**Kick-off: workbench with drawers and a locking cupboard**

Garages, schools and small repair shops ask us for one bench that holds hand tools, locks up power tools and takes clamped work. We plan 300 a year, delivered assembled, at a works cost of 650 euros or less.

**Place**
- Dry indoor floor, out of level by up to 10 mm. At least 140 mm clear under the body for a broom.
- Wall bay 1,900 mm long. The masonry wall behind may be drilled.
- It joins a row of benches 600 mm deep with tops at 840 mm.
- At most 120 kg empty.

**Top**
- 180 kg spread evenly, sagging 3 mm at most.
- Stands knocks, and the user can replace it.
- Clamps need 100 mm of free edge at the ends and 50 mm at the front.

**Drawers**
- At least eight, each for 15 kg and 90 mm deep inside.
- At least three quarters of a drawer's depth comes out.
- Gloved fingers need 18 mm of room. Nothing on the drawers may stand proud and catch clothes.
- With every drawer out and loaded, the installed bench must not tip.

**Cupboard**
- Takes two power-tool cases, each 360 x 300 x 160 mm and 15 kg, one above the other.
- When locked, its contents can't be reached through a neighbouring drawer.
- The door opens square without hitting an open drawer, and takes 100 N on its free edge without lasting bending.

**Our means**
We are a metal-furniture works with punching, laser cutting, tube bending, roll forming, press brakes, spot, MIG and TIG welding, a wood router and wet and powder paint. Toolmakers, foundries, moulders, platers, board merchants and hardware wholesalers supply us.

## Design

**What the loads add up to**

The worst static case is a full bench: 180 kg on top, 135 kg in nine drawers, 30 kg in the cupboard and about 109 kg of bench, or 454 kg. On an uneven floor two feet may carry it all, 227 kg each. I choose feet rated at 300 kg.

A drawer that is right out matters more than a closed one, because it loads its front fixings and tips the bench. The open door is a long lever on a short hinge.

**Three bays, four rows**

The cupboard needs about 360 mm of height for two cases and a shelf. A drawer with 90 mm inside needs a pitch of about 122 mm. Two wide bays then give at most five drawers beside the cupboard and two above it: seven, one short. Four bays on a 1,700 mm bench leave the cupboard about 330 mm clear, and under 300 mm past the open door's lock, so a case doesn't pass either way round. Stretched to the whole wall, the same pattern has 13 drawers. Four more at about 4 kg each, with another partition, pass 120 kg.

Three equal bays give nine drawers: three across the top and three on each side of the cupboard. Fronts are 464 x 131 mm on pitches of 467 and 134 mm. The 1,700 mm length leaves 200 mm of the wall bay for clamps at the ends. The body is 1,464 x 470 mm, so the top overhangs by 118 mm at the ends and 65 mm at the front.

**Sheet that is also the frame**

A frame of 40 x 40 x 2 mm tube would take about 10.8 m, or 25 kg. Even with the 9 kg of end panels left out, the bench would reach 125 kg. So the sheet carries the load. Each end panel folds into a 30 mm post at front and back, and these are the legs.

The body is 1.2 mm DC01 steel; trays, back and shelf are 0.8 mm. At 1.2 mm the nine trays and the back alone would add nearly 13 kg and break the mass limit.

Each partition brings down about 1,200 N: 590 N from the top, 460 N from two and a half loaded drawers and 150 N from the cupboard. Half goes to the front edge. The floor's 44 mm front flange alone would see 600 N x 459 mm, about 200 MPa, which is where I expect this steel to yield. The 50 mm cross rail is therefore welded to both partitions and shares the load. Its stress comes to about 100 MPa at the hinge bush hole.

**A top that doesn't lean on the steel**

A steel top would dent and ring, so the top is plywood, 1,700 x 600 x 40 mm. Spanning 1,464 mm between the ends with no other help, and taking 9 GPa, it sags 2.2 mm under 180 kg. At 30 mm it would sag 5.1 mm. Eight screws from below enter through slots in two steel bearers, so the wood can move and the user can change the top after taking out the outer top drawers. Two tops fit across a 1,220 mm board.

**Drawers that come out far enough, but not too far**

Plain runners that give three quarters of a 350 mm length would travel only 65% of a 405 mm tray's depth. Bought full-extension ball slides, 350 mm long and rated at 35 kg, give 86%. Travel also has an upper limit: when the cupboard door stands open, its key begins 388 mm in front of the drawer fronts. The slides close softly and stop themselves.

The slide walls are 447 mm apart and the tray is 420.8 mm wide, leaving 13.1 mm a side before paint. Upright carriers bring the slides in past the posts. Tabs and slots in floor and bearers set the width, so it doesn't depend on the welder.

A bow handle would stand proud. The front is instead folded back into a recess with a lip over it, leaving 20.6 mm for fingers.

**Tipping**

A drawer with 15 kg, out by 350 mm, takes about 32 Nm: 19 from its contents and 13 from its own weight. Nine take about 286 Nm. The empty bench resists with 109 kg x 9.81 x 0.21 m, about 225 Nm. Ballast over the rear feet would need 14 kg and bring the bench to 123 kg, so I use the wall. Four 9 mm holes in the back take 8 mm anchors, which run into a batten that fills the 65 mm overhang. The missing 61 Nm is about 80 N at anchor height.

**A cupboard that stays shut**

The partitions close the sides, and a folded ceiling closes the top and carries the middle drawer's slides. The door turns on two 6 mm clevis pins in nylon bushes. A 19 mm cam lock holds it, its cam lapping the partition's flange by 10.5 mm. The key is the pull.

At 90 degrees, teeth on the door's top and bottom returns meet two 3 mm steel stops. With 100 N at the edge, each tooth takes 100 x 446 / 65 / 2, about 340 N. A single stop would take double and twist the door. Meeting the stops 11 mm nearer the hinge, each tooth would take 410 N; at 11 mm from a root 10.5 mm wide and 1.2 mm thick, that makes about 200 MPa, where I expect the steel to yield. The teeth are therefore 11.5 mm wide and loaded 9.1 mm from the root: 340 x 9.1 x 6 / (1.2 x 11.5 x 11.5), about 117 MPa.

**Folding, not pressing**

Press tools at an assumed 30,000 euros, spread over three years and 900 benches, would add 33 euros to each. All sheet pieces are laser cut instead, and all but the foot plates and door stops are folded. That asks for bend reliefs, flanges long enough for the die and room for a gooseneck punch under the lip. End panels and partitions carry holes for both hands, so one piece serves left and right. The bearer is used three times, once as the floor's stiffener. The body is welded and then coated black; drawers and door are coated red.

Slides, lock, feet, pins, clips, bushes, rivets, nuts and screws are bought.

**Order of assembly**

1. Weld the stiffener and lower door stop to the floor. Stand the partitions, with ledges and ceiling, and the carriers in its slots.
2. Lay on the bearers, add the cross rail with the upper door stop, push on the end panels with their foot plates, then add the back. Square, weld and coat.
3. Screw in the feet, then fix the top from below while the body is empty.
4. Rivet the outer rails to partitions, ceiling and carriers. Tilt in the shelf.
5. Put in the bushes, hang the door half open on its pins, then fit its clips and cam with it fully open.
6. Push in the drawers, already welded, coated and riveted to their inner rails, and fit the keys.

**Check against the brief**

- Works cost: not costed. Folding without press tools, shared pieces, stock hardware and two tops per board serve it.
- Row and wall bay: met, 600 mm deep, 840 mm high with the feet screwed in, 1,700 mm long.
- Uneven floor: met; a foot comes out 14 mm with its nut full.
- Broom room: met from the front, 164 mm; the end panels reach down to 25 mm above the ground.
- Mass: 109 kg by estimate; to be weighed.
- Top: sag met, 2.2 mm for the plywood alone. It is replaceable; resistance to knocks is to be tested.
- Clamp edges: met, 118 and 65 mm.
- Drawers: met, nine, 102 mm deep inside, 20.6 mm finger room, nothing proud. The 86% travel brings 81% of the tray past the fronts, though the top still overhangs 75 mm of that. The slides are rated above the load; the trays are to be load tested.
- Tipping: met by calculation once anchored; to be tested. Free-standing, the bench tips at about seven loaded drawers, and there is no interlock, so the instructions require the anchors. Anchors, washers and batten, with the fixings that hold it to the masonry, are delivered with every bench, which adds to its cost.
- Cases: met, at least 178 mm of height and 411 mm of width past the open door. The shelf is to be load tested.
- Reach from other drawers: met for a hand. With a drawer on the left out, an 11 mm slot behind the door's hinge edge would still let a wire in, so for a wire it is missed. There is little room for a strip that clears the door's swing: does the buyer accept the slot?
- Door swing: met. Standing square, the door is 12 mm clear of the open drawers beside it, and the key 38 mm beyond them; on the way, its hinge corner passes their fronts by over 1 mm.
- Door load: missed. The single-skin door's returns yield locally at 100 N; I estimate about half a millimetre of lasting set at the top corner, to be tested. A second skin would cure the returns, at more cost and mass, and the door must get one. It must be worked out for 100 N, with the clips and lock still within reach, and must keep the door from twisting, or a push at one corner loads one tooth with more than its half; the mass limit leaves 11 kg.

Other weak spots: the rounded lower edge of each drawer front leaves a 4.1 mm gap where the others are about 3 mm. Laser-cut edges have only the powder over them; those that hands meet, first of all the lip over the finger recess, are rounded before coating, which takes working time. With all drawers out, the cross rail is more heavily loaded than in the sum above: 460 N a partition moves 350 mm forward over a floor 460 mm deep, which puts about 950 N instead of 600 N on the front edge and about 160 MPa at the bush hole. That is below the 200 MPa where I expect yielding, but it rests on estimates, so the rail is to be load tested with every drawer out.

**Open points**

No bench is released before these are settled:
- Door skin: still to be worked out; the model below doesn't have it.
- Slot at the hinge: waits for the buyer's answer.
- Works cost, weighing and the tests named above: still to be done.

design.py (build123d, millimetres) builds the pieces and their assembly, and ends with product, the parts list, where each made piece names the folder of its shop programs. Its other words: bodies: what moves as one, the first standing still; joins: how the copies of a body hold; joints: a tree, each at 0 in the pose drawn; after: joints that move first; flexible: thin and springy; stops: copies that meet at the end of a range; order: each copy with the way it comes from, and how far; show: about six seconds of the product at work; comes_out: pulls right out; slack: loose by nature, but captive; along: threaded on before the wire is fixed; carries: the load of its use; yearly: how many are made in a year; spec: the ratings, loads, sizes and flows of such a product; turn: leaves its place by turning.

FILE: design.py
"""Light workbench: a welded steel body under a plywood top, with nine drawers and a locking cupboard."""
import math

from build123d import *


LENGTH, DEPTH, HEIGHT = 1700, 600, 840
TOP_T, TOP_EDGE = 40, 1.5

# Sheet steel; inside bend radii are one thickness, and half of that in hems
T = 1.2  # body, fronts and door
THIN = 0.8  # drawer trays, shelf and back
SEAM = 0.3  # gap where two flanges of a pan meet
FLANGE = 20  # usual flange
TAB, TAB_OUT, TAB_PLAY = 16, T + 1, 0.2  # tabs in slots locate the body's pieces for welding
NARROW_TAB, NARROW_TAB_IN = 8, 12  # those that go into a flange, and from its bend to their middle

# Fronts
FRONT_W, FRONT_H, GAP = 464, 131, 3
FRONT_D = 23  # from the face to the back of the finger recess
LIP_H, LIP_R = 22, 18  # the pull's lip and its lower corners
RECESS_H, SLOPE_H = 36, 16  # the recess's back wall, and the slope under it
BAY, ROW = FRONT_W + GAP, FRONT_H + GAP
OPENING = 3 * BAY + GAP  # between the posts

# Cam lock 19 x 30, cam 40
LOCK_IN = 38  # from the door's edge
LOCK_D, LOCK_FLAT, LOCK_L = 19, 16, 30
LOCK_PLAY = 0.5  # in the door's hole, before it is coated
HEAD_D, HEAD_H, PLUG_D = 23, 2.5, 13
NUT_SEAT = 2
CAM_L, CAM_W, CAM_T, CAM_AT = 40, 16, 2, -LOCK_L - 0.2
CAM_SQUARE, CAM_SCREW_D, CAM_SCREW_L = 6, 4, 8
KEY_W, KEY_IN, KEY_EYE = 7.5, 16, 23
RING_D, RING_WIRE, RING_T, RING_THICK, RING_STEP = 20, 1.6, 1.2, 2.44, 40  # split ring of two turns
RING_DROP = 10.5  # from a key's eye to the middle of the ring

# Body
POST, BODY_D = 30, 470
BODY_W, BODY_TOP = OPENING + 2 * POST, HEIGHT - TOP_T
FRONT_Y = -BODY_D / 2 + 10  # fronts and rails stand back from the posts
RAIL_H, FLOOR_H = 50, 44
RAIL_Z = BODY_TOP - GAP - ROW - RAIL_H  # underside of the cross rail
FLOOR_Z = RAIL_Z - GAP - 3 * ROW  # top of the floor
RAIL_D = 28  # from the fronts to the partitions; the lock's cam passes 1 behind their flange
WALL_Y = FRONT_Y + RAIL_D
CLEAR_W = BAY - FLANGE  # between the faces that carry a pair of slides
BETWEEN_POSTS = BODY_D - 2 * POST - 4  # length of the flanges that lie between two posts
WALL_X = BAY - CLEAR_W / 2  # the partitions' faces
CARRIER_W, CARRIER_FOOT = 40, 15
BEARER_W, BEARER_H = CARRIER_W + 2 * T + TAB_PLAY, 18  # its legs lap the carriers' walls
BEARER_L = BODY_W - 2 * (2 * T + SEAM)  # fits between the floor's end flanges
CARRIER_D = BODY_W / 2 - T - BAY - CLEAR_W / 2
WALL_H, WALL_D = BODY_TOP - BEARER_H - FLOOR_Z, BODY_D / 2 - WALL_Y  # partitions
WALL_MID, WALL_TAB_Y = WALL_Y + WALL_D / 2, WALL_D / 2 - FLANGE  # their middle, and from there to their tabs
CEILING_H = 80
BACK_W = BODY_W - 14
ANCHOR_HOLE, ANCHOR_DROP = 9, 45  # four 8 mm anchors with wide washers tie the back to a batten on the wall, against tipping
LEDGE_Z, LEDGE_W = 400, 30
SHELF_W, SHELF_D, SHELF_Y = 478, 390, 32
SHELF_H, SHELF_LIP = 15, 22  # its sides stand on the ledges; its front and rear lips hang past their ends

# Feet
FOOT_D, FOOT_R, FOOT_H, FOOT_BASE, FOOT_NECK = 34, 10, 25, 15, 30  # a rounded square, whose flats take a spanner
LOCK_NUT_AF, LOCK_NUT_H = 16, 5  # ISO 4035 M10, between foot and plate
FOOT_TOP = FOOT_H - LOCK_NUT_H
FOOT_IN = 3  # inward, off the middle of its post
STUD_D, STUD_L, STUD_PITCH = 10, 30, 1.5  # M10
PLATE_T, PLATE_HOLE = 3, 12.6  # takes the pilot of a DIN 929 M10 weld nut
NUT_AF, NUT_H, NUT_PILOT = 17, 8, 1.2
LEG_Z = FOOT_H + PLATE_T  # lower end of the posts

# Drawer slides: 45 x 350, three rails, 12.7 a side; their own stops end the travel and a spring holds them shut
SLIDE_H, SLIDE_L, SLIDE_DEEP, SLIDE_T = 45, 350, 12.7, 1.2
MIDDLE_H, INNER_H, BALL, BALL_Z = 37.4, 29.8, 3.5, 7.6
OUTER_HOLES, INNER_HOLES, SLIDE_HOLE = (37, 165, 325), (35, 175, 315), 4.5  # back from the front end
SLIDE_Y, SLIDE_Z = WALL_Y, 45  # its front end; its height over the drawer's lower edge
SLIDE_ROOM = 0.4  # a side: the powder takes 0.16, and a slide floats by 0.5; the inner rail is drawn so much deeper
RIVET_D, RIVET_HOLE = 4, 4.3  # one blind rivet in the first and one in the last hole of a rail, its low head in the slide

# Drawer trays
TRAY_W = CLEAR_W - 2 * (SLIDE_DEEP + SLIDE_ROOM)
TRAY_D, TRAY_H, HEM = 405, 103, 8
TRAY_LIFT = 7  # over the front's lower edge, so that a loaded bottom sags clear of what is under it
FRONT_LAP = 20  # the front's lower flange reaches under the tray
CORNER_LAP, LAP_GAP = 15, 0.1  # the sides' ends fold in behind the front and rear walls
JIG_X, JIG_BACK = 150, 12  # two holes through lap and tray pin the front for welding

# Door
DOOR_H, DOOR_OPEN = 3 * ROW - GAP, 90
DOOR_D, DOOR_HEEL, DOOR_TOE = 20, 17, RAIL_D - 0.1  # its returns: top and bottom, at the hinge, and at the lock, where it meets the partition
PIVOT_IN, PIVOT_BACK = 18, 9  # from the door's edge and face
PIN_D, PIN_L, PIN_EYE, PIN_HOLE = 6, 14, 10.8, 6.3  # two ISO 2341 B pins, whose clips lie inside the door
BUSH_FLANGE, BUSH_T = 12, 2.5  # the bushes' flanges lie in the gaps over and under the door; the lower one carries it
BUSH_D, BUSH_L = 8, 3
CLIP_D, CLIP_L = 1.2, 22

# The door's top and bottom returns widen to a quadrant, whose tooth meets a stop when the door stands square; sizes run from the pivot
QUADRANT_R, TOOTH_R, TOOTH_W = 58, 70, 11.5
THROAT_X, THROAT_Y = 7, 23  # a notch that clears the partition's front flange
STOP_W, STOP_H, STOP_TAB, STOP_X = 32, 8, 26, 76  # wide, so that the sheet under it doesn't bend
STOP_Y = DOOR_D - PIVOT_BACK + 1.5 + PLATE_T  # its rear face

# Worktop screws 4.8 x 25, in slots of the bearers
SCREW_D, SCREW_L, SCREW_SLOT, PILOT_D, PILOT_DEEP = 4.8, 25, (10, 6), 3.4, 28
SCREW_XS = (-640, -300, 300, 640)  # clear of the walls, for a drill-driver; the wall anchors lie behind them

# Places
CARRIER_YS = [SLIDE_Y + back for back in OUTER_HOLES[::2]]
ROW_ZS = [FLOOR_Z + GAP + k * ROW for k in range(3)] + [RAIL_Z + RAIL_H + GAP]
WALL_RIVET_ZS = [z + SLIDE_Z - FLOOR_Z - WALL_H / 2 for z in ROW_ZS]  # from the middle of a wall
WALL_RIVET_YS = [s * (WALL_D / 2 - back) for s in (-1, 1) for back in OUTER_HOLES[::2]]  # both hands, so that a wall fits either way round
DRAWERS = [(x, ROW_ZS[3]) for x in (-BAY, 0, BAY)] + [(x, z) for x in (-BAY, BAY) for z in ROW_ZS[2::-1]]
POST_YS = [s * (BODY_D - POST) / 2 for s in (-1, 1)]
LEGS = [(s * ((BODY_W - POST) / 2 - FOOT_IN), y) for s in (-1, 1) for y in POST_YS]
SCREWS = [(x, y) for y in CARRIER_YS for x in SCREW_XS]
PIVOT_X, PIVOT_Y = PIVOT_IN - FRONT_W / 2, FRONT_Y + PIVOT_BACK
DOOR_Z = FLOOR_Z + BUSH_T + DOOR_H / 2
STOP_AT = (PIVOT_X + STOP_X, PIVOT_Y + STOP_Y - PLATE_T / 2)
LOCK_AT = (FRONT_W / 2 - LOCK_IN, FRONT_Y, DOOR_Z)

UP = (Align.CENTER, Align.CENTER, Align.MIN)
DOWN = (Align.CENTER, Align.CENTER, Align.MAX)


def folded(points, t):
    """Section of a folded sheet: one face runs through the points, and the metal lies to their left."""
    p = [Vector(point) for point in points]
    lefts = [Axis.Z.direction.cross(b - a).normalized() for a, b in zip(p, p[1:])]
    q = [a + (m + n) * t / (1 + m.dot(n)) for a, m, n in zip(p, [lefts[0], *lefts], [*lefts, lefts[-1]])]
    with BuildSketch() as section:
        Polygon(*p, *reversed(q), align=None)
        for a, b, m, n in zip(p[1:], q[1:], lefts, lefts[1:]):
            outside, inside = (a, b) if m.cross(n).Z > 0 else (b, a)
            fillet(section.vertices().sort_by_distance(outside)[0], 2 * t)
            fillet(section.vertices().sort_by_distance(inside)[0], t)
    return section.sketch


def channel(width, left, right):
    """The outer face of a channel that lies on its web."""
    return [(-width / 2, left), (-width / 2, 0), (width / 2, 0), (width / 2, right)]


def pan(length, width, t, left, right, front, back):
    """A pan on z = 0 with four flanges of these heights, and a relief at each corner."""
    relief = 2.5 * t
    with BuildPart() as part:
        for plane, along, points in ((Plane.XZ, width, channel(length, left, right)), (Plane.YZ, length, channel(width, front, back))):
            with BuildSketch(plane):
                add(folded(points, t))
            extrude(amount=along / 2 - relief, both=True)
            with BuildSketch(plane):
                add(folded(points, t))
                Rectangle(length + width, 2 * relief, mode=Mode.SUBTRACT)
            extrude(amount=along / 2 - t - SEAM, both=True)
    return part.part


def make_worktop():
    with BuildPart() as top:
        Box(LENGTH, DEPTH, TOP_T, align=UP)
        fillet(top.edges().filter_by(Axis.Z), 2 * TOP_EDGE)
        chamfer(top.faces().filter_by(Plane.XY).edges(), TOP_EDGE)
        with Locations(*SCREWS):
            Cylinder(PILOT_D / 2, PILOT_DEEP, align=UP, mode=Mode.SUBTRACT)
    return top.part


def make_end_panel():
    """Its outer face lies on x = 0, the posts point to +x, and the floor is at z = 0."""
    half, relief = BODY_D / 2, 2.5 * T
    plan = [(POST, half - POST), (POST, half), (0, half), (0, -half), (POST, -half), (POST, POST - half)]
    top_flange = [(POST - relief, BODY_TOP), (0, BODY_TOP), (0, LEG_Z)]
    with BuildPart() as panel:
        with BuildSketch(Plane.XY.offset(LEG_Z)):
            add(folded(plan, T))
        extrude(amount=BODY_TOP - LEG_Z)
        with Locations((0, 0, BODY_TOP)):
            Box(2 * relief, BODY_D, 2 * relief, mode=Mode.SUBTRACT)  # room for the top bend, and its reliefs
        with BuildSketch(Plane.XZ):
            add(folded(top_flange, T))
        extrude(amount=half - relief, both=True)
        with BuildSketch(Plane.XZ):  # bottom flange
            add(folded([(0, FLOOR_Z), (0, FOOT_H), (FLANGE, FOOT_H)], T))
        extrude(amount=BETWEEN_POSTS / 2, both=True)
        with Locations(*[(POST, s * (FRONT_Y + T / 2), z) for s in (-1, 1) for z in (FLOOR_Z - FLOOR_H / 2, RAIL_Z + RAIL_H / 2)]):
            Box(2 * T, T + TAB_PLAY, TAB + TAB_PLAY, mode=Mode.SUBTRACT)  # for the tabs of floor and cross rail, in both posts
    return panel.part


def make_foot_plate():
    with BuildPart() as plate:
        with BuildSketch():
            RectangleRounded(POST, POST, 2 * T)
            with Locations((FOOT_IN, 0)):
                Circle(PLATE_HOLE / 2, mode=Mode.SUBTRACT)
        extrude(amount=PLATE_T)
    return plate.part


def make_carrier():
    """An upright hat section that brings the slides in past the post, and rises into a bearer. Its feet lie on x = 0."""
    half, wide, high = CARRIER_W / 2, CARRIER_W / 2 + CARRIER_FOOT, WALL_H + BEARER_H
    with BuildPart() as carrier:
        with BuildSketch():
            add(folded([(T, -wide), (T, -half), (CARRIER_D, -half), (CARRIER_D, half), (T, half), (T, wide)], T))
        extrude(amount=high - 2 * T)
        with Locations((0, 0, WALL_H - SEAM)):
            Box(5 * T, 2 * wide, BEARER_H, align=UP, mode=Mode.SUBTRACT)  # the feet end under the bearer's legs
        with Locations((CARRIER_D - T / 2, 0, -TAB_OUT)):
            Box(T, TAB, high + TAB_OUT, align=UP)  # tabs, into the floor and the bearer
        with Locations((CARRIER_D - T / 2, 0)):
            Box(T, 2 * TAB, high - T, align=UP)  # shoulders, under the bearer's web
        with Locations(Plane.YZ.offset(CARRIER_D)):
            with Locations(*[(0, WALL_H / 2 + z) for z in WALL_RIVET_ZS]):
                Hole(RIVET_HOLE / 2, T)
    return carrier.part


def hinge_holes():
    """For a hinge bush and a door stop, alike in floor and cross rail."""
    with BuildSketch() as holes:
        with Locations((PIVOT_X, PIVOT_Y)):
            Circle((BUSH_D + TAB_PLAY) / 2)
        with Locations(STOP_AT):
            Rectangle(STOP_TAB + TAB_PLAY, PLATE_T + TAB_PLAY)
    return holes.sketch


def make_floor():
    """Its top lies on z = 0; its front flange is the bottom rail."""
    rear, end = BODY_D / 2, BODY_W / 2 - T
    with BuildPart() as floor:
        with BuildSketch(Plane.YZ):
            add(folded([(rear - FLANGE, -FLOOR_H), (rear, -FLOOR_H), (rear, 0), (FRONT_Y, 0), (FRONT_Y, -FLOOR_H), (FRONT_Y + FLANGE, -FLOOR_H)], T))
        extrude(amount=OPENING / 2, both=True)
        with BuildSketch(Plane.XZ):  # end flanges
            add(folded([(end, -FLANGE), (end, 0), (-end, 0), (-end, -FLANGE)], T))
        extrude(amount=BETWEEN_POSTS / 2, both=True)
        with Locations((0, FRONT_Y + T / 2, -FLOOR_H / 2)):
            Box(OPENING + 2 * TAB_OUT, T, TAB)  # tabs, into the posts
        with BuildSketch():  # the slots of partitions and carriers set the width between the slides
            with Locations(*[(s * (WALL_X - T / 2), WALL_MID + k * WALL_TAB_Y) for s in (-1, 1) for k in (-1, 1)],
                           *[(s * (WALL_X + CLEAR_W + T / 2), y) for s in (-1, 1) for y in CARRIER_YS]):
                Rectangle(T + TAB_PLAY, TAB + TAB_PLAY)
            add(hinge_holes())
        extrude(amount=-T, mode=Mode.SUBTRACT)
    return floor.part


def make_cross_rail():
    """Its face lies on y = 0 and its underside on z = 0."""
    with BuildPart() as rail:
        with BuildSketch(Plane.YZ):
            add(folded([(RAIL_D, RAIL_H), (0, RAIL_H), (0, 0), (RAIL_D, 0)], T))
        extrude(amount=OPENING / 2, both=True)
        with Locations((0, T / 2, RAIL_H / 2)):
            Box(OPENING + 2 * TAB_OUT, T, TAB)  # tabs, into the posts
        with BuildSketch(Pos(Y=-FRONT_Y)):
            add(hinge_holes())
        extrude(amount=T, mode=Mode.SUBTRACT)
    return rail.part


def make_door_stop():
    """It stands on z = 0, and its tab is welded on the sheet's far side."""
    with BuildPart() as stop:
        with BuildSketch(Plane.XZ) as outline:
            Rectangle(STOP_W, STOP_H, align=(Align.CENTER, Align.MIN))
            fillet(outline.vertices().group_by(Axis.Y)[-1], 2)
            Rectangle(STOP_TAB, 2 * TAB_OUT)
        extrude(amount=PLATE_T / 2, both=True)
    return stop.part


def make_partition():
    """A pan with its height along y. Its front flange stops the door and takes the lock's cam."""
    with BuildPart() as wall:
        add(pan(WALL_D, WALL_H, T, *4 * [FLANGE]))
        with Locations(*[(s * WALL_D / 2, -WALL_H / 2) for s in (-1, 1)]):
            Box(2 * (FLANGE + TAB), 5 * T, FLANGE, align=UP, mode=Mode.SUBTRACT)  # the bottom flange ends short of the tabs
        with Locations(*[(s * WALL_TAB_Y, -WALL_H / 2 - TAB_OUT) for s in (-1, 1)]):
            Box(TAB, FLANGE, T, align=(Align.CENTER, Align.MIN, Align.MIN))  # tabs, into the floor
        with Locations(*[(s * (y + (BEARER_W - T) / 2 - WALL_MID), WALL_H / 2, NARROW_TAB_IN) for s in (-1, 1) for y in CARRIER_YS]):
            Box(T + TAB_PLAY, 2 * T, NARROW_TAB + TAB_PLAY, mode=Mode.SUBTRACT)  # for the bearers' tabs
        with Locations(*[(y, z) for y in WALL_RIVET_YS for z in WALL_RIVET_ZS]):
            Hole(RIVET_HOLE / 2, T)
    return wall.part


def make_ceiling():
    """Shuts the cupboard off from the drawer over it, and carries that drawer's slides."""
    half, wide = CLEAR_W / 2, CLEAR_W / 2 + FLANGE - 2 * T
    side = [(wide, CEILING_H + FLANGE), (wide, CEILING_H), (half, CEILING_H), (half, 0)]
    with BuildPart() as ceiling:
        with BuildSketch(Plane.XZ):
            add(folded(side + [(-x, z) for x, z in reversed(side)], T))
        extrude(amount=WALL_D / 2 - T - SEAM, both=True)  # its side walls are stitched to the partitions' flanges
        with Locations(*[(0, s * WALL_D / 2, CEILING_H - 2.5 * T) for s in (-1, 1)]):
            Box(2 * BAY, 5 * T, 2 * FLANGE, align=UP, mode=Mode.SUBTRACT)  # clear of the partitions' bends
        with Locations(*[Location((0, y, GAP + SLIDE_Z), (0, 90, 0)) for y in WALL_RIVET_YS]):
            Hole(RIVET_HOLE / 2)
    return ceiling.part


def make_bearer():
    """A flat channel with its web on z = 0: two lie under the worktop, and a third stiffens the floor."""
    with BuildPart() as bearer:
        with BuildSketch(Plane.YZ):
            add(folded([(BEARER_W / 2, -BEARER_H), (BEARER_W / 2, 0), (-BEARER_W / 2, 0), (-BEARER_W / 2, -BEARER_H)], T))
        extrude(amount=BEARER_L / 2, both=True)
        with Locations(*[(s * BODY_W / 2, 0) for s in (-1, 1)]):
            Box(2 * POST, BEARER_W, 5 * T, mode=Mode.SUBTRACT)  # only the legs run on, under the end panels' top flanges
        with Locations(*[(s * (WALL_X - NARROW_TAB_IN), (BEARER_W - T) / 2, -BEARER_H) for s in (-1, 1)]):
            Box(NARROW_TAB, T, TAB_OUT, align=DOWN)  # tabs, into the partitions
        with BuildSketch():
            with Locations(*[(s * (WALL_X + CLEAR_W + T / 2), 0) for s in (-1, 1)]):
                Rectangle(T + TAB_PLAY, TAB + TAB_PLAY)  # for the carriers' tabs
            with Locations(*[(x, 0) for x in SCREW_XS]):
                SlotOverall(*SCREW_SLOT)
        extrude(amount=-T, mode=Mode.SUBTRACT)
    return bearer.part


def make_back():
    """It laps the rear posts and the floor on y = 0; its top flange lies between the posts, on z = 0."""
    low, relief = FLOOR_Z - FLANGE - BODY_TOP, 2.5 * THIN
    with BuildPart() as back:
        with BuildSketch(Plane.XZ):
            with Locations((0, low)):
                RectangleRounded(BACK_W, -low - relief, 2, align=(Align.CENTER, Align.MIN))
        extrude(amount=-THIN)
        with BuildSketch(Plane.YZ):
            add(folded([(THIN, low), (THIN, 0), (-FLANGE, 0)], THIN))
        extrude(amount=OPENING / 2 - GAP, both=True)
        with Locations(*[Location((x, 0, -ANCHOR_DROP), (90, 0, 0)) for x in SCREW_XS]):
            Hole(ANCHOR_HOLE / 2)
    return back.part


def make_ledge():
    with BuildPart() as ledge:
        with BuildSketch(Plane.XZ):
            add(folded([(0, FLANGE), (0, 0), (LEDGE_W, 0)], T))
        extrude(amount=SHELF_D / 2 - GAP, both=True)
    return ledge.part


def make_shelf():
    """A shallow pan that lies upside down on the ledges, between the partitions' flanges."""
    return pan(SHELF_W, SHELF_D, THIN, SHELF_H, SHELF_H, SHELF_LIP, SHELF_LIP)


def make_drawer_front():
    """Its face lies on y = 0 and its lower edge on z = 0."""
    crease = FRONT_H - RECESS_H
    back = FRONT_D - T
    flange = [(0, 0), (FRONT_D - 5, TRAY_LIFT), (FRONT_D + FRONT_LAP, TRAY_LIFT)]  # rises to the tray's bottom
    with BuildPart() as front:
        with BuildSketch(Plane.YZ):
            add(folded([(T, FRONT_H - LIP_H), (T, FRONT_H - T), (back, FRONT_H - T), (back, crease), (0, crease - SLOPE_H), *flange], T))
        extrude(amount=FRONT_W / 2, both=True)
        fillet(front.edges().filter_by(Axis.Y).filter_by_position(Axis.Z, FRONT_H - LIP_H - T, FRONT_H - LIP_H + T), LIP_R)
        with Locations(*[(s * FRONT_W / 2, FRONT_D + FRONT_LAP, TRAY_LIFT) for s in (-1, 1)]):  # the lap is narrower than the tray
            Box(FRONT_W - TRAY_W + 4 * T, 2 * FRONT_LAP, 4 * T, mode=Mode.SUBTRACT)
        with Locations(*[(s * JIG_X, FRONT_D + JIG_BACK) for s in (-1, 1)]):
            Hole(RIVET_HOLE / 2)
    return front.part

def make_drawer_tray():
    """Sides and back end in a hem, the corners are lapped and spot welded, and the front wall laps the drawer front."""
    wall, relief = TRAY_H - HEM, 2.5 * THIN
    side, end = TRAY_W / 2, TRAY_D / 2 - THIN - LAP_GAP
    with BuildPart() as tray:
        add(pan(TRAY_W, TRAY_D, THIN, wall, wall, TRAY_H, wall))
        with GridLocations(TRAY_W, TRAY_D, 2, 2):
            Box(2 * relief, 2 * (THIN + LAP_GAP + relief), TRAY_H, align=UP, mode=Mode.SUBTRACT)  # room for the laps' bends
        with BuildSketch(Plane.XY.offset(2 * relief)):
            with PolarLocations(0, 2):
                add(folded([(side - CORNER_LAP, -end), (side, -end), (side, end), (side - CORNER_LAP, end)], THIN))
        extrude(amount=wall - 3 * relief)
        for way, out, half in ((1, 0), TRAY_W, end), ((-1, 0), TRAY_W, end), ((0, 1), TRAY_D, side):
            way = Vector(way)
            with BuildSketch(Plane(way * (out + THIN) / 2 + (0, 0, wall), x_dir=way, z_dir=way.cross(Vector(0, 0, 1)))):
                SlotOverall(2 * HEM, 3 * THIN, rotation=90)
                SlotOverall(2 * (HEM - THIN), THIN, rotation=90, mode=Mode.SUBTRACT)
                split(bisect_by=Plane.ZX)
            extrude(amount=half - relief, both=True)
        with Locations(*[(s * JIG_X, JIG_BACK - TRAY_D / 2) for s in (-1, 1)]):
            Hole(RIVET_HOLE / 2)
        with Locations(*[Location((0, RAIL_D - FRONT_D + back - TRAY_D / 2, SLIDE_Z - TRAY_LIFT - T), (0, 90, 0)) for back in INNER_HOLES[::2]]):
            Hole(RIVET_HOLE / 2)
    return tray.part

def make_door():
    """Its face lies on z = 0, with the hinge at -x."""
    with BuildPart() as door:
        add(pan(FRONT_W, DOOR_H, T, DOOR_HEEL, DOOR_TOE, DOOR_D, DOOR_D))  # its corners keep the bends' reliefs
        with BuildSketch(*[Location((PIVOT_X, y, PIVOT_BACK), (90, 0, 0)) for y in (DOOR_H / 2, T - DOOR_H / 2)]) as quadrant:
            Circle(QUADRANT_R)
            Polygon((-THROAT_X, 0), (QUADRANT_R, 0), (QUADRANT_R, TOOTH_R), (-STOP_Y, TOOTH_R), (-STOP_Y, THROAT_Y), (-THROAT_X, THROAT_Y), align=None, mode=Mode.INTERSECT)
            with Locations((-STOP_Y, THROAT_Y)):
                Rectangle(TOOTH_W, TOOTH_R - THROAT_Y, align=(Align.MAX, Align.MIN))
            fillet(quadrant.vertices().filter_by_position(Axis.Y, THROAT_Y, TOOTH_R), 2)
        extrude(amount=T)
        with BuildSketch():  # double-flat hole for a 19 mm cam lock
            with Locations((LOCK_AT[0], 0)):
                Circle((LOCK_D + LOCK_PLAY) / 2)
                Rectangle(2 * LOCK_D, LOCK_FLAT + LOCK_PLAY, mode=Mode.INTERSECT)
        extrude(amount=T, mode=Mode.SUBTRACT)
        with Locations(Location((PIVOT_X, 0, PIVOT_BACK), (90, 0, 0))):
            Hole(PIN_HOLE / 2)
    return door.part


# Bought parts


def slide_rail(height, web, lip, turned, back, front):
    """A C section along x, with its web at z = web and its edges turned in over the balls."""
    low, deep = min(web, lip), abs(lip - web)
    with BuildPart() as rail:
        with BuildSketch(Plane.YZ.offset(back)):
            with Locations((0, low + deep / 2)):
                Rectangle(height, deep)
                Rectangle(height - 2 * SLIDE_T, deep - 2 * SLIDE_T, mode=Mode.SUBTRACT)
            with Locations((0, lip)):
                Rectangle(height - 2 * SLIDE_T - 2 * turned, deep, mode=Mode.SUBTRACT)
        extrude(amount=front - back)
        fillet(rail.edges().filter_by(Axis.X).group_by(Axis.Z)[0 if web < lip else -1], SLIDE_T)
    return rail.part


def ball_rows(outer, inner, along):
    """The two rows of balls between rails of these heights."""
    return [Location((-along * SLIDE_L, s * (outer + inner - 2 * SLIDE_T) / 4, BALL_Z), (0, 90, 0)) for s in (-1, 1)]


def make_outer_rail():
    with BuildPart() as rail:
        add(slide_rail(SLIDE_H, 0, SLIDE_DEEP - 1.8, 1.5, -SLIDE_L, 0))
        with Locations(*ball_rows(SLIDE_H, MIDDLE_H, 0.5)):
            Cylinder(BALL / 2 + 0.05, SLIDE_L, mode=Mode.SUBTRACT)
        with Locations((SLIDE_T / 2 - SLIDE_L, 0)):
            Box(SLIDE_T, SLIDE_H / 3, SLIDE_DEEP - 3, align=UP)  # rear stop
        with Locations(*[(-back, 0) for back in OUTER_HOLES]):
            Hole(SLIDE_HOLE / 2)
    return rail.part


def make_middle_rail():
    with BuildPart() as rail:
        add(slide_rail(MIDDLE_H, 3.4, SLIDE_DEEP - 1.4, 1.5, 3 - SLIDE_L, -1))
        with Locations(*[(-back, 0) for back in OUTER_HOLES]):
            Hole(5)  # lets the rivets through
        with Locations(*ball_rows(SLIDE_H, MIDDLE_H, 0.74), *ball_rows(MIDDLE_H, INNER_H, 0.26)):
            Cylinder(BALL / 2, 0.44 * SLIDE_L)
    return rail.part


def make_inner_rail():
    with BuildPart() as rail:
        add(slide_rail(INNER_H, SLIDE_DEEP + SLIDE_ROOM, 5.2, 0, 3 - SLIDE_L, 0))
        with Locations(*ball_rows(MIDDLE_H, INNER_H, 0.5)):
            Cylinder(BALL / 2 + 0.05, SLIDE_L, mode=Mode.SUBTRACT)
        with Locations(*[(-back, 0) for back in INNER_HOLES]):
            Hole(SLIDE_HOLE / 2)
    return rail.part


def blind_rivet(grip):
    """A 4 mm blind rivet as set, with its head on z = 0."""
    with BuildPart() as rivet:
        Cylinder(4.2, 1.7, align=UP)
        fillet(rivet.edges().sort_by(Axis.Z)[-1], 1.2)
        Cylinder(RIVET_D / 2, grip, align=DOWN)
        with Locations((0, 0, -grip)):
            Cone(1.8, 2.9, 5.6, align=DOWN)
    return rivet.part


def make_rivet():
    return blind_rivet(SLIDE_T + T)


def make_tray_rivet():
    return blind_rivet(SLIDE_T + THIN)


def make_lock_barrel():
    with BuildPart() as barrel:
        Cylinder(LOCK_D / 2, LOCK_L, align=DOWN)
        Box(LOCK_D, LOCK_FLAT, 2 * LOCK_L, mode=Mode.INTERSECT)
        Cylinder(HEAD_D / 2, HEAD_H, align=UP)
        chamfer(barrel.edges().group_by(Axis.Z)[-1], 1)
        Hole(PLUG_D / 2 + 0.05)
    return barrel.part


def make_lock_plug():
    with BuildPart() as plug:
        with Locations((0, 0, HEAD_H)):
            Cylinder(PLUG_D / 2, HEAD_H - CAM_AT, align=DOWN)
            Box(2.3, KEY_W + 0.3, 2 * KEY_IN + 1, mode=Mode.SUBTRACT)  # keyway
        with Locations((0, 0, CAM_AT)):
            Box(CAM_SQUARE, CAM_SQUARE, CAM_T - 0.2, align=DOWN)  # drives the cam
            Cylinder(CAM_SCREW_D / 2, 2 * CAM_SCREW_L, mode=Mode.SUBTRACT)
    return plug.part


def make_lock_cam():
    with BuildPart() as cam:
        with BuildSketch(Plane.XY.offset(CAM_AT)) as outline:
            Rectangle(CAM_L, CAM_W, align=(Align.MIN, Align.CENTER))
            fillet(outline.vertices().group_by(Axis.X)[-1], 3)
            Circle(CAM_W / 2)
            Rectangle(CAM_SQUARE + 0.1, CAM_SQUARE + 0.1, mode=Mode.SUBTRACT)
        extrude(amount=-CAM_T)
    return cam.part


def make_cam_screw():
    with BuildPart() as screw:
        with BuildSketch():
            RegularPolygon(4, 6, major_radius=False)
        extrude(amount=3.5)
        Cylinder(CAM_SCREW_D / 2, CAM_SCREW_L, align=DOWN)
    return screw.part


def make_lock_nut():
    with BuildPart() as nut:
        with BuildSketch(Plane.XY.offset(-NUT_SEAT)):
            RegularPolygon(11, 6, major_radius=False)
            Circle(LOCK_D / 2 + 0.05, mode=Mode.SUBTRACT)
        extrude(amount=-3)
    return nut.part


def make_key():
    with BuildPart() as key:
        with BuildSketch(Plane.YZ):
            with Locations((0, HEAD_H - KEY_IN)):
                Rectangle(KEY_W, KEY_IN + 8, align=(Align.CENTER, Align.MIN))
            with Locations((0, HEAD_H + 0.3)):
                Rectangle(KEY_W + 4, 6, align=(Align.CENTER, Align.MIN))
            with Locations((0, HEAD_H + 14)):
                Ellipse(11, 12)
            with Locations((0, KEY_EYE)):
                Circle(2.5, mode=Mode.SUBTRACT)
            with Locations(*[(KEY_W / 2 + 0.4, HEAD_H - z) for z in (4, 6.5, 9, 11.5)]):  # cuts for the wafers
                RegularPolygon(1.5, 4, mode=Mode.SUBTRACT)
        extrude(amount=1, both=True)
    return key.part


def make_key_ring():
    mean, rise = (RING_D - RING_WIRE) / 2, RING_THICK - RING_T
    with BuildPart() as ring:
        for turn, start in ((0, RING_STEP / 2 + 2), (1, RING_STEP / 2)):
            with BuildSketch(Plane.XZ.rotated((0, 0, start))):
                with Locations((mean, RING_T / 2 + turn * rise)):
                    RectangleRounded(RING_WIRE, RING_T, 0.3 * RING_T)
            revolve(axis=Axis.Z, revolution_arc=358 - RING_STEP)
        for k in range(7):  # the wire steps from the lower turn up to the upper one
            with BuildSketch(Plane.XZ.rotated((0, 0, (k / 6 - 0.5) * RING_STEP))):
                with Locations((mean, RING_T / 2 + (k / 6) ** 2 * (3 - k / 3) * rise)):
                    RectangleRounded(RING_WIRE, RING_T, 0.3 * RING_T)
        loft()
    return ring.part


def make_hinge_pin():
    """The underside of its head lies on z = 0."""
    with BuildPart() as pin:
        Cylinder(PIN_D / 2, PIN_L, align=DOWN)
        chamfer(pin.edges().sort_by(Axis.Z)[0], 1)
        Cylinder(10 / 2, 2, align=UP)
        with Locations(Location((0, 0, -PIN_EYE), (0, 90, 0))):
            Hole(1.6 / 2)
    return pin.part


def make_hinge_bush():
    with BuildPart() as bush:
        Cylinder(BUSH_FLANGE / 2, BUSH_T, align=UP)
        Cylinder(BUSH_D / 2, BUSH_L, align=DOWN)
        Hole(PIN_D / 2 + 0.1)
    return bush.part


def make_r_clip():
    """Its straight leg lies along x, in the hole of a pin on the z axis."""
    grip, loop, bend = (PIN_D + CLIP_D) / 2, 2.4 * CLIP_D, 2 * CLIP_D
    y = 3.2 * CLIP_D  # the bends before and behind the pin have their centres at (-x, y) and (x, y)
    x = math.sqrt((grip + bend) ** 2 - y ** 2)
    back = -x - math.sqrt((bend + loop) ** 2 - (y - loop) ** 2)
    f, g = loop / (loop + bend), grip / (grip + bend)
    tip = CLIP_L + back - loop - CLIP_D / 2
    with BuildPart() as clip:
        with BuildLine() as wire:
            arc = Line((tip, 0), (back, 0))
            for end in (back - f * (x + back), loop + f * (y - loop)), (-g * x, g * y), (g * x, g * y), (x + 0.8 * bend, y - 0.6 * bend):
                arc = TangentArc(arc @ 1, end, tangent=arc % 1)
        with BuildSketch(Plane.YZ.offset(tip)):
            Circle(CLIP_D / 2)
        sweep(path=wire.line)
    return clip.part


def make_weld_nut():
    with BuildPart() as nut:
        with BuildSketch():
            RegularPolygon(NUT_AF / 2, 6, major_radius=False)
        extrude(amount=NUT_H - NUT_PILOT)
        Cylinder(PLATE_HOLE / 2 - 0.05, NUT_PILOT, align=DOWN)
        Hole(STUD_D / 2)
    return nut.part


def make_foot_base():
    with BuildPart() as base:
        with BuildSketch():
            RectangleRounded(FOOT_D, FOOT_D, FOOT_R)
        extrude(amount=FOOT_BASE)
        fillet(base.faces().filter_by(Plane.XY).edges(), 1.5)
        Cylinder(FOOT_NECK / 2, FOOT_TOP, align=UP)
        fillet(base.edges().sort_by(Axis.Z)[-1], 3)
        with Locations((0, 0, FOOT_TOP)):
            Hole(STUD_D / 2, FOOT_BASE)
    return base.part


def make_foot_stud():
    with BuildPart() as stud:
        with Locations((0, 0, FOOT_TOP - FOOT_BASE)):
            Cylinder(STUD_D / 2, FOOT_BASE + STUD_L, align=UP)
        chamfer(stud.edges().sort_by(Axis.Z)[-1], 1)
    return stud.part


def make_foot_nut():
    with BuildPart() as nut:
        with BuildSketch():
            RegularPolygon(LOCK_NUT_AF / 2, 6, major_radius=False)
        extrude(amount=LOCK_NUT_H)
        Hole(STUD_D / 2)
    return nut.part


def make_top_screw():
    with BuildPart() as screw:
        Cylinder(4.55, 3.7, align=UP)
        fillet(screw.edges().sort_by(Axis.Z)[-1], 1.8)
        Cylinder(SCREW_D / 2, SCREW_L, align=DOWN)
        chamfer(screw.edges().sort_by(Axis.Z)[0], 1.9)
    return screw.part


if __name__ == "__main__":
    end_panel, carrier, plate, partition, bearer, ledge = make_end_panel(), make_carrier(), make_foot_plate(), make_partition(), make_bearer(), make_ledge()
    front, tray, outer, mid, inner = make_drawer_front(), make_drawer_tray(), make_outer_rail(), make_middle_rail(), make_inner_rail()
    rivet, screw, weld_nut, base, stud, key = make_rivet(), make_top_screw(), make_weld_nut(), make_foot_base(), make_foot_stud(), make_key()
    tray_rivet, foot_nut, stop, bush, pin, clip = make_tray_rivet(), make_foot_nut(), make_door_stop(), make_hinge_bush(), make_hinge_pin(), make_r_clip()

    sides = ((-1, Rot(Z=0)), (1, Rot(Z=180)))
    slides = [Plane((x + s * CLEAR_W / 2, SLIDE_Y, z + SLIDE_Z), x_dir=(0, -1, 0), z_dir=(-s, 0, 0)).location for x, z in DRAWERS for s in (-1, 1)]
    hinges = [Location((PIVOT_X, PIVOT_Y, FLOOR_Z)), Location((PIVOT_X, PIVOT_Y, RAIL_Z), (180, 0, 0))]
    pins = [place * Pos(Z=z) * Rot(X=180) for place, z in zip(hinges, (BUSH_T + T + CLIP_D / 2 - PIN_EYE, -BUSH_L))]  # one hangs by its clip, one by its head
    lock = Location(LOCK_AT, (90, 0, 0))

    assembly = Compound(children=[
        Location((0, 0, BODY_TOP)) * make_worktop(),  # Worktop-1
        *[Pos(s * BODY_W / 2, 0) * turn * end_panel for s, turn in sides],  # End panel
        *[Pos(s * (BODY_W / 2 - T), y, FLOOR_Z) * turn * carrier for s, turn in sides for y in CARRIER_YS],  # Slide carrier
        *[Pos(s * (BODY_W - POST) / 2, y, FOOT_H) * turn * plate for s, turn in sides for y in POST_YS],  # Foot plate
        *[Pos(x, y, LEG_Z) * weld_nut for x, y in LEGS],  # Weld nut
        *[Pos(x, y) * base for x, y in LEGS],  # Foot base
        *[Pos(x, y) * stud for x, y in LEGS],  # Foot stud
        *[Pos(x, y, FOOT_TOP) * foot_nut for x, y in LEGS],  # Foot lock nut
        Location((0, 0, FLOOR_Z)) * make_floor(),  # Floor-1
        Location((0, FRONT_Y, RAIL_Z)) * make_cross_rail(),  # Cross rail-1
        Location((*STOP_AT, FLOOR_Z)) * stop,  # Door stop-1
        Location((*STOP_AT, RAIL_Z), (180, 0, 0)) * stop,  # Door stop-2
        *[Pos(s * WALL_X, WALL_MID, FLOOR_Z + WALL_H / 2) * turn * Rot(90, 90, 0) * partition for s, turn in sides],  # Partition
        Location((0, WALL_MID, RAIL_Z + RAIL_H)) * make_ceiling(),  # Cupboard ceiling-1
        *[Pos(0, y, BODY_TOP) * bearer for y in CARRIER_YS],  # Bearer
        Location((0, 0, FLOOR_Z - T)) * bearer,  # Bearer-3
        Location((0, BODY_D / 2, BODY_TOP)) * make_back(),  # Back-1
        *[Pos(s * (WALL_X - T), SHELF_Y, LEDGE_Z) * turn * ledge for s, turn in sides],  # Shelf ledge
        Location((0, SHELF_Y, LEDGE_Z + T + SHELF_H), (180, 0, 0)) * make_shelf(),  # Shelf-1
        *[Pos(x, y, BODY_TOP - T) * Rot(X=180) * screw for x, y in SCREWS],  # Worktop screw
        *[Pos(x, FRONT_Y, z) * front for x, z in DRAWERS],  # Drawer front
        *[Pos(x, FRONT_Y + FRONT_D + TRAY_D / 2, z + TRAY_LIFT + T) * tray for x, z in DRAWERS],  # Drawer tray
        *[place * outer for place in slides],  # Slide outer rail
        *[place * mid for place in slides],  # Slide middle rail
        *[place * inner for place in slides],  # Slide inner rail
        *[place * Pos(-back, 0, SLIDE_T) * rivet for place in slides for back in OUTER_HOLES[::2]],  # Rivet
        *[place * Pos(-back, 0, SLIDE_DEEP + SLIDE_ROOM - SLIDE_T) * Rot(X=180) * tray_rivet for place in slides for back in INNER_HOLES[::2]],  # Tray rivet
        Location((0, FRONT_Y, DOOR_Z), (-90, 0, 0)) * make_door(),  # Door-1
        *[place * bush for place in hinges],  # Hinge bush
        *[place * pin for place in pins],  # Hinge pin
        *[place * Pos(Z=-PIN_EYE) * Rot(Z=180) * clip for place in pins],  # R-clip
        lock * make_lock_barrel(),  # Lock barrel-1
        lock * make_lock_plug(),  # Lock plug-1
        lock * make_lock_cam(),  # Lock cam-1
        lock * Pos(Z=CAM_AT - CAM_T) * Rot(X=180) * make_cam_screw(),  # Cam screw-1
        lock * Pos(Z=NUT_SEAT - T) * make_lock_nut(),  # Lock nut-1
        lock * key,  # Key-1
        lock * Pos(0, -RING_DROP, KEY_EYE - RING_THICK / 2) * make_key_ring(),  # Key ring-1
        lock * Pos(0, -2 * RING_DROP - KEY_EYE, KEY_EYE) * Rot(X=-90) * key,  # Key-2
    ])


def copies(piece, first, count):
    return [f"{piece}-{n}" for n in range(first, first + count)]


def made(folder, finish, material="steel DC01"):
    return {"folder": folder, "material": material, "finish": finish}


def bought(name, material, finish, grams, *thread):
    """thread: male or not, diameter, pitch, and from z to z."""
    piece = {"bought": name, "material": material, "finish": finish, "grams": grams}
    if thread:
        male, d, pitch, start, end = thread
        piece["threads"] = [{"male": male, "d": d, "pitch": pitch, "from": [0, 0, start], "to": [0, 0, end]}]
    return piece


def put(names, way, travel):
    return {"put": [names] if isinstance(names, str) else names, "from": way, "travel": travel}


def pulled(n, travel):
    """Drawer n is out by travel."""
    return {f"{joint} {n}": travel / 2 for joint in ("left rail", "right rail", "drawer")}


BLACK, RED = "#222325 paint", "#ec3626 paint"
SLIDE = "ball-bearing drawer slide 45 x 350, full extension, soft-close, 35 kg"
LOCK = "cam lock M19 x 30, screw-on cam 40, 2 keys"
FOOT = "levelling foot, square base 34 in glass-filled nylon, M10 x 30, 300 kg"
WALL_RIVET = {**bought("steel blind rivet 4 x 8, dome, zinc steel, grip 2.5 to 4.5", "mild steel", "zinc steel", 1.3), "set": True}
TRAY_RIVET = {**bought("blind rivet ISO 15979, 4 x 6, steel, zinc plated", "mild steel", "zinc steel", 1.1), "set": True}
ABOVE, BELOW, AHEAD, BEHIND, LEFT, RIGHT = [0, 0, 1], [0, 0, -1], [0, -1, 0], [0, 1, 0], [-1, 0, 0], [1, 0, 0]

bodies, joints, joins, drawer_steps, rail_steps, foot_steps = {"body": []}, [], [], [], [], []
for n, (x, z) in enumerate(DRAWERS, 1):
    front_n, tray_n = f"Drawer front-{n}", f"Drawer tray-{n}"
    outers, mids, inners = (copies(f"Slide {kind} rail", 2 * n - 1, 2) for kind in ("outer", "middle", "inner"))
    wall_rivets, tray_rivets = ([copies(kind, 4 * n - 3 + 2 * k, 2) for k in (0, 1)] for kind in ("Rivet", "Tray rivet"))
    bodies[f"left rail {n}"], bodies[f"right rail {n}"] = mids[:1], mids[1:]
    bodies[f"drawer {n}"] = [front_n, tray_n, *inners, *tray_rivets[0], *tray_rivets[1]]
    run = {"type": "slide", "at": [x, SLIDE_Y, z + SLIDE_Z], "axis": AHEAD, "range": [0, SLIDE_L / 2]}
    joints += [{"name": f"left rail {n}", "on": "body", "moves": f"left rail {n}", **run},
               {"name": f"right rail {n}", "on": "body", "moves": f"right rail {n}", "after": {f"left rail {n}": SLIDE_L / 2}, **run},
               {"name": f"drawer {n}", "on": f"left rail {n}", "moves": f"drawer {n}", **run}]
    joins.append([front_n, tray_n, "weld"])  # spot welds in both laps
    steps = [{"put": [tray_n]}, put(front_n, AHEAD, 50)]
    for k, (outside, inside) in enumerate(((LEFT, RIGHT), (RIGHT, LEFT))):
        steps += [put(inners[k], outside, 30), put(tray_rivets[k], outside, 30)]
        # The wall rivets are set with a long nosepiece, through the holes of the middle rail
        rail_steps += [{"put": [outers[k], mids[k]], "path": [[30 * inside[0], 0, 0], [0, -500, 0]]}, put(wall_rivets[k], inside, 30)]
    drawer_steps += [{"group": f"drawer {n}", "steps": steps}, put(f"@drawer {n}", AHEAD, 500)]

for n, (x, y) in enumerate(LEGS, 1):
    bodies[f"foot {n}"] = [f"Foot base-{n}", f"Foot stud-{n}"]
    joints.append({"name": f"foot {n}", "type": "screw", "on": "body", "moves": f"foot {n}", "at": [x, y, FOOT_H], "axis": BELOW,
                   "pitch": STUD_PITCH, "range": [0, 360 * STUD_L / STUD_PITCH], "comes_out": True})
    foot_steps += [{"group": f"foot {n}", "steps": [{"put": bodies[f"foot {n}"]}, put(f"Foot lock nut-{n}", ABOVE, 40)]}, put(f"@foot {n}", BELOW, 50)]


def end_steps(n):
    """An end panel with its foot plates."""
    steps = [{"put": [f"End panel-{n}"]}]
    for k in (2 * n - 1, 2 * n):
        steps += [{"group": f"plate {k}", "steps": [{"put": [f"Foot plate-{k}"]}, put(f"Weld nut-{k}", ABOVE, 20)]}, put(f"@plate {k}", BELOW, 30)]
    return {"group": f"end {n}", "steps": steps}


# The body is slotted together, clamped square and welded: spot welds where sheets lap and the tongs reach, short MIG stitches elsewhere.
# Both flanges of the cross rail are stitched to each partition, which keeps it from twisting. The nuts are projection welded.
WELDS = [("Floor-1", "Bearer-3"), ("Back-1", "Floor-1"), ("Floor-1", "Door stop-1"), ("Cross rail-1", "Door stop-2")]

for n in (1, 2):
    WELDS += [(f"End panel-{n}", other) for other in ("Floor-1", "Cross rail-1", "Back-1", *copies("Slide carrier", 2 * n - 1, 2), *copies("Foot plate", 2 * n - 1, 2))]
    WELDS += [(f"Partition-{n}", other) for other in ("Floor-1", "Cross rail-1", "Bearer-1", "Bearer-2", "Back-1", "Cupboard ceiling-1", f"Shelf ledge-{n}")]
    WELDS += zip(copies("Slide carrier", 2 * n - 1, 2), copies("Bearer", 1, 2))
WELDS += [("Floor-1", name) for name in copies("Slide carrier", 1, 4)]
WELDS += zip(copies("Foot plate", 1, 4), copies("Weld nut", 1, 4))

product = {
    "name": "Workbench with nine drawers and a locking cupboard",
    "yearly": 300,

    "pieces": {
        "Worktop": made("worktop", "plywood", "plywood"),
        "End panel": made("end_panel", BLACK),
        "Slide carrier": made("slide_carrier", BLACK),
        "Foot plate": made("foot_plate", BLACK, "mild steel S235"),
        "Floor": made("floor", BLACK),
        "Cross rail": made("cross_rail", BLACK),
        "Partition": made("partition", BLACK),
        "Cupboard ceiling": made("cupboard_ceiling", BLACK),
        "Bearer": made("bearer", BLACK),
        "Back": made("back", BLACK),
        "Shelf ledge": made("shelf_ledge", BLACK),
        "Shelf": made("shelf", BLACK),
        "Drawer front": made("drawer_front", RED),
        "Drawer tray": made("drawer_tray", RED),
        "Door": made("door", RED),
        "Door stop": made("door_stop", BLACK, "mild steel S235"),
        "Slide outer rail": bought(SLIDE, "zinc steel", "zinc steel", 204),
        "Slide middle rail": bought(SLIDE, "zinc steel", "zinc steel", 193),
        "Slide inner rail": bought(SLIDE, "zinc steel", "zinc steel", 155),
        "Rivet": WALL_RIVET,
        "Tray rivet": TRAY_RIVET,
        "Lock barrel": bought(LOCK, "zinc die-cast", "chrome", 29, True, LOCK_D, 1, 0, -LOCK_L),
        "Lock plug": bought(LOCK, "zinc die-cast", "chrome", 22, False, CAM_SCREW_D, 0.7, CAM_AT - CAM_T + 0.2, CAM_AT + CAM_SCREW_L),
        "Lock cam": bought(LOCK, "zinc steel", "zinc steel", 10),
        "Cam screw": bought(LOCK, "zinc steel", "zinc steel", 2, True, CAM_SCREW_D, 0.7, 0, -CAM_SCREW_L),
        "Lock nut": bought(LOCK, "zinc steel", "zinc steel", 3, False, LOCK_D, 1, -NUT_SEAT, -NUT_SEAT - 3),
        "Key": bought(LOCK, "brass, nickel-plated", "nickel", 7),
        "Key ring": bought("split key ring 20, inside 16.8, wire 1.6 x 1.2, 4.4 kg", "spring steel, nickel plated", "nickel", 1.6),
        "Hinge pin": bought("clevis pin ISO2341 B 6 x 14, 1.6 mm cross hole, zinc-plated", "free-cutting steel", "zinc steel", 4.3),
        "Hinge bush": bought("nylon shoulder bush, bore 6.2, shank 8 x 3, flange 12 x 2.5", "PA6", "white plastic", 0.3),
        "R-clip": {**bought("R-clip 1.2 x 22, for a 6 mm pin, zinc-plated", "spring steel", "zinc steel", 0.5), "flexible": True},
        "Weld nut": bought("hexagon weld nut DIN 929 M10, unplated", "mild steel", BLACK, 10, False, STUD_D, STUD_PITCH, NUT_H - NUT_PILOT, -NUT_PILOT),
        "Foot base": bought(FOOT, "PA6-GF30", "black plastic", 28),
        "Foot stud": bought(FOOT, "zinc steel", "zinc steel", 26, True, STUD_D, STUD_PITCH, FOOT_TOP, FOOT_TOP + STUD_L),
        "Foot lock nut": {"bought": "ISO4035 M10", "finish": "blackened steel"},
        "Worktop screw": {"bought": "TAPPING 4.8x25"},
    },
    "bodies": {
        **bodies,
        "door": ["Door-1", "Lock barrel-1", "Lock nut-1", *copies("Hinge pin", 1, 2), *copies("R-clip", 1, 2)],
        "plug": ["Lock plug-1", "Lock cam-1", "Cam screw-1"],
        "key": ["Key-1", "Key ring-1"],
        "spare key": ["Key-2"],
    },
    "joins": [
        *joins,
        *[[a, b, "weld"] for a, b in WELDS],
        *[["Shelf-1", name, "rests"] for name in copies("Shelf ledge", 1, 2)],
        *[[f"R-clip-{n}", f"Hinge pin-{n}", "clamp"] for n in (1, 2)],
        ["Key ring-1", "Key-1", "linked"],
    ],
    "joints": [
        *joints,
        {"name": "door", "type": "hinge", "on": "body", "moves": "door", "at": [PIVOT_X, PIVOT_Y, DOOR_Z], "axis": BELOW, "range": [0, DOOR_OPEN], "after": {"lock": 90}},
        {"name": "lock", "type": "hinge", "on": "door", "moves": "plug", "at": LOCK_AT, "axis": AHEAD, "range": [0, 90]},
        {"name": "key", "type": "slide", "on": "plug", "moves": "key", "at": LOCK_AT, "axis": AHEAD, "range": [0, KEY_IN], "comes_out": True},
        {"name": "spare key", "type": "hinge", "on": "key", "moves": "spare key", "at": [LOCK_AT[0], FRONT_Y - KEY_EYE, DOOR_Z - RING_DROP], "axis": AHEAD, "slack": True},
    ],
    "stops": [{"joint": "door", "at": 0, "between": ["Door-1", "Partition-2"]},
              *[{"joint": "door", "at": DOOR_OPEN, "between": ["Door-1", name]} for name in copies("Door stop", 1, 2)]],
    "order": [
        {"put": ["Floor-1"]},
        put("Bearer-3", BELOW, 60),
        put("Door stop-1", ABOVE, 20),
        {"group": "cupboard", "steps": [
            {"put": ["Partition-1"]},
            put("Shelf ledge-1", RIGHT, 40),
            put("Cupboard ceiling-1", RIGHT, 40),
            {"group": "right wall", "steps": [{"put": ["Partition-2"]}, put("Shelf ledge-2", LEFT, 40)]},
            put("@right wall", RIGHT, 60)]},
        put("@cupboard", ABOVE, 60),
        put(copies("Slide carrier", 1, 4), ABOVE, 60),
        put(copies("Bearer", 1, 2), ABOVE, 40),
        {"group": "rail", "steps": [{"put": ["Cross rail-1"]}, put("Door stop-2", BELOW, 20)]},
        put("@rail", AHEAD, 60),
        end_steps(1), put("@end 1", LEFT, 80),
        end_steps(2), put("@end 2", RIGHT, 80),
        put("Back-1", BEHIND, 40),  # the last weld; the body is powder coated now
        *foot_steps,
        put("Worktop-1", ABOVE, 60),
        {"put": copies("Worktop screw", 1, len(SCREWS)), "path": [[0, 0, -45], [0, -500, 0]]},
        *rail_steps,
        {"put": ["Shelf-1"], "turn": {"at": [-SHELF_W / 2, SHELF_Y, LEDGE_Z + T + SHELF_H], "axis": AHEAD, "angle": 26}, "path": [[28, 0, 0], [0, 0, -60], [-7, 0, 0], [0, -500, 0]]},
        put("Hinge bush-1", ABOVE, 20),
        put("Hinge bush-2", BELOW, 20),
        {"group": "door", "steps": [{"put": ["Door-1"]}, put(["Lock barrel-1", "Lock plug-1"], AHEAD, 40), put("Lock nut-1", BEHIND, 40)]},
        {"put": ["@door"], "turn": {"at": [PIVOT_X, PIVOT_Y, DOOR_Z], "axis": BELOW, "angle": DOOR_OPEN / 2}, "path": [[0, -100, 0]]},
        {"put": ["Hinge pin-1"], "path": [[0, 0, -PIN_L], [0, 30, 0], [0, 0, -60]]},
        {"put": ["Hinge pin-2"], "path": [[0, 0, PIN_L + 1], [-80, 0, 0], [0, 40, 0], [0, 0, -60], [0, -100, 0]]},  # along the inside of the cross rail
        # The door is swung open for its clips and its cam
        put(copies("R-clip", 1, 2), RIGHT, CLIP_L),
        {"group": "cam", "steps": [{"put": ["Lock cam-1"]}, put("Cam screw-1", BEHIND, 15)]}, put("@cam", BEHIND, 15),
        *drawer_steps,
        {"group": "keys", "steps": [{"put": ["Key ring-1"]}, {"put": copies("Key", 1, 2), "along": "Key ring-1"}]},
        put("@keys", AHEAD, 40),
    ],
    "show": [
        {"move": {**pulled(3, SLIDE_L), **pulled(9, 250)}, "seconds": 1.3},
        {"move": {**pulled(3, 0), **pulled(9, 0)}, "seconds": 1},
        {"move": {"lock": 90, "spare key": -90}, "seconds": 0.6},
        {"move": {"door": DOOR_OPEN, **pulled(5, SLIDE_L)}, "seconds": 1.5},
        {"move": {"door": 0, **pulled(5, 0)}, "seconds": 1.3},
        {"move": {"lock": 0, "spare key": 0}, "seconds": 0.6},
    ],
    "carries": [{"on": ["Worktop-1"], "newtons": 2000}, *[{"on": [name], "newtons": 200} for name in ("Shelf-1", *copies("Drawer tray", 1, len(DRAWERS)))]],
    "spec": {"size": [LENGTH, DEPTH, HEIGHT], "loads": [{"joint": "door", "newtons": 100}]},
}
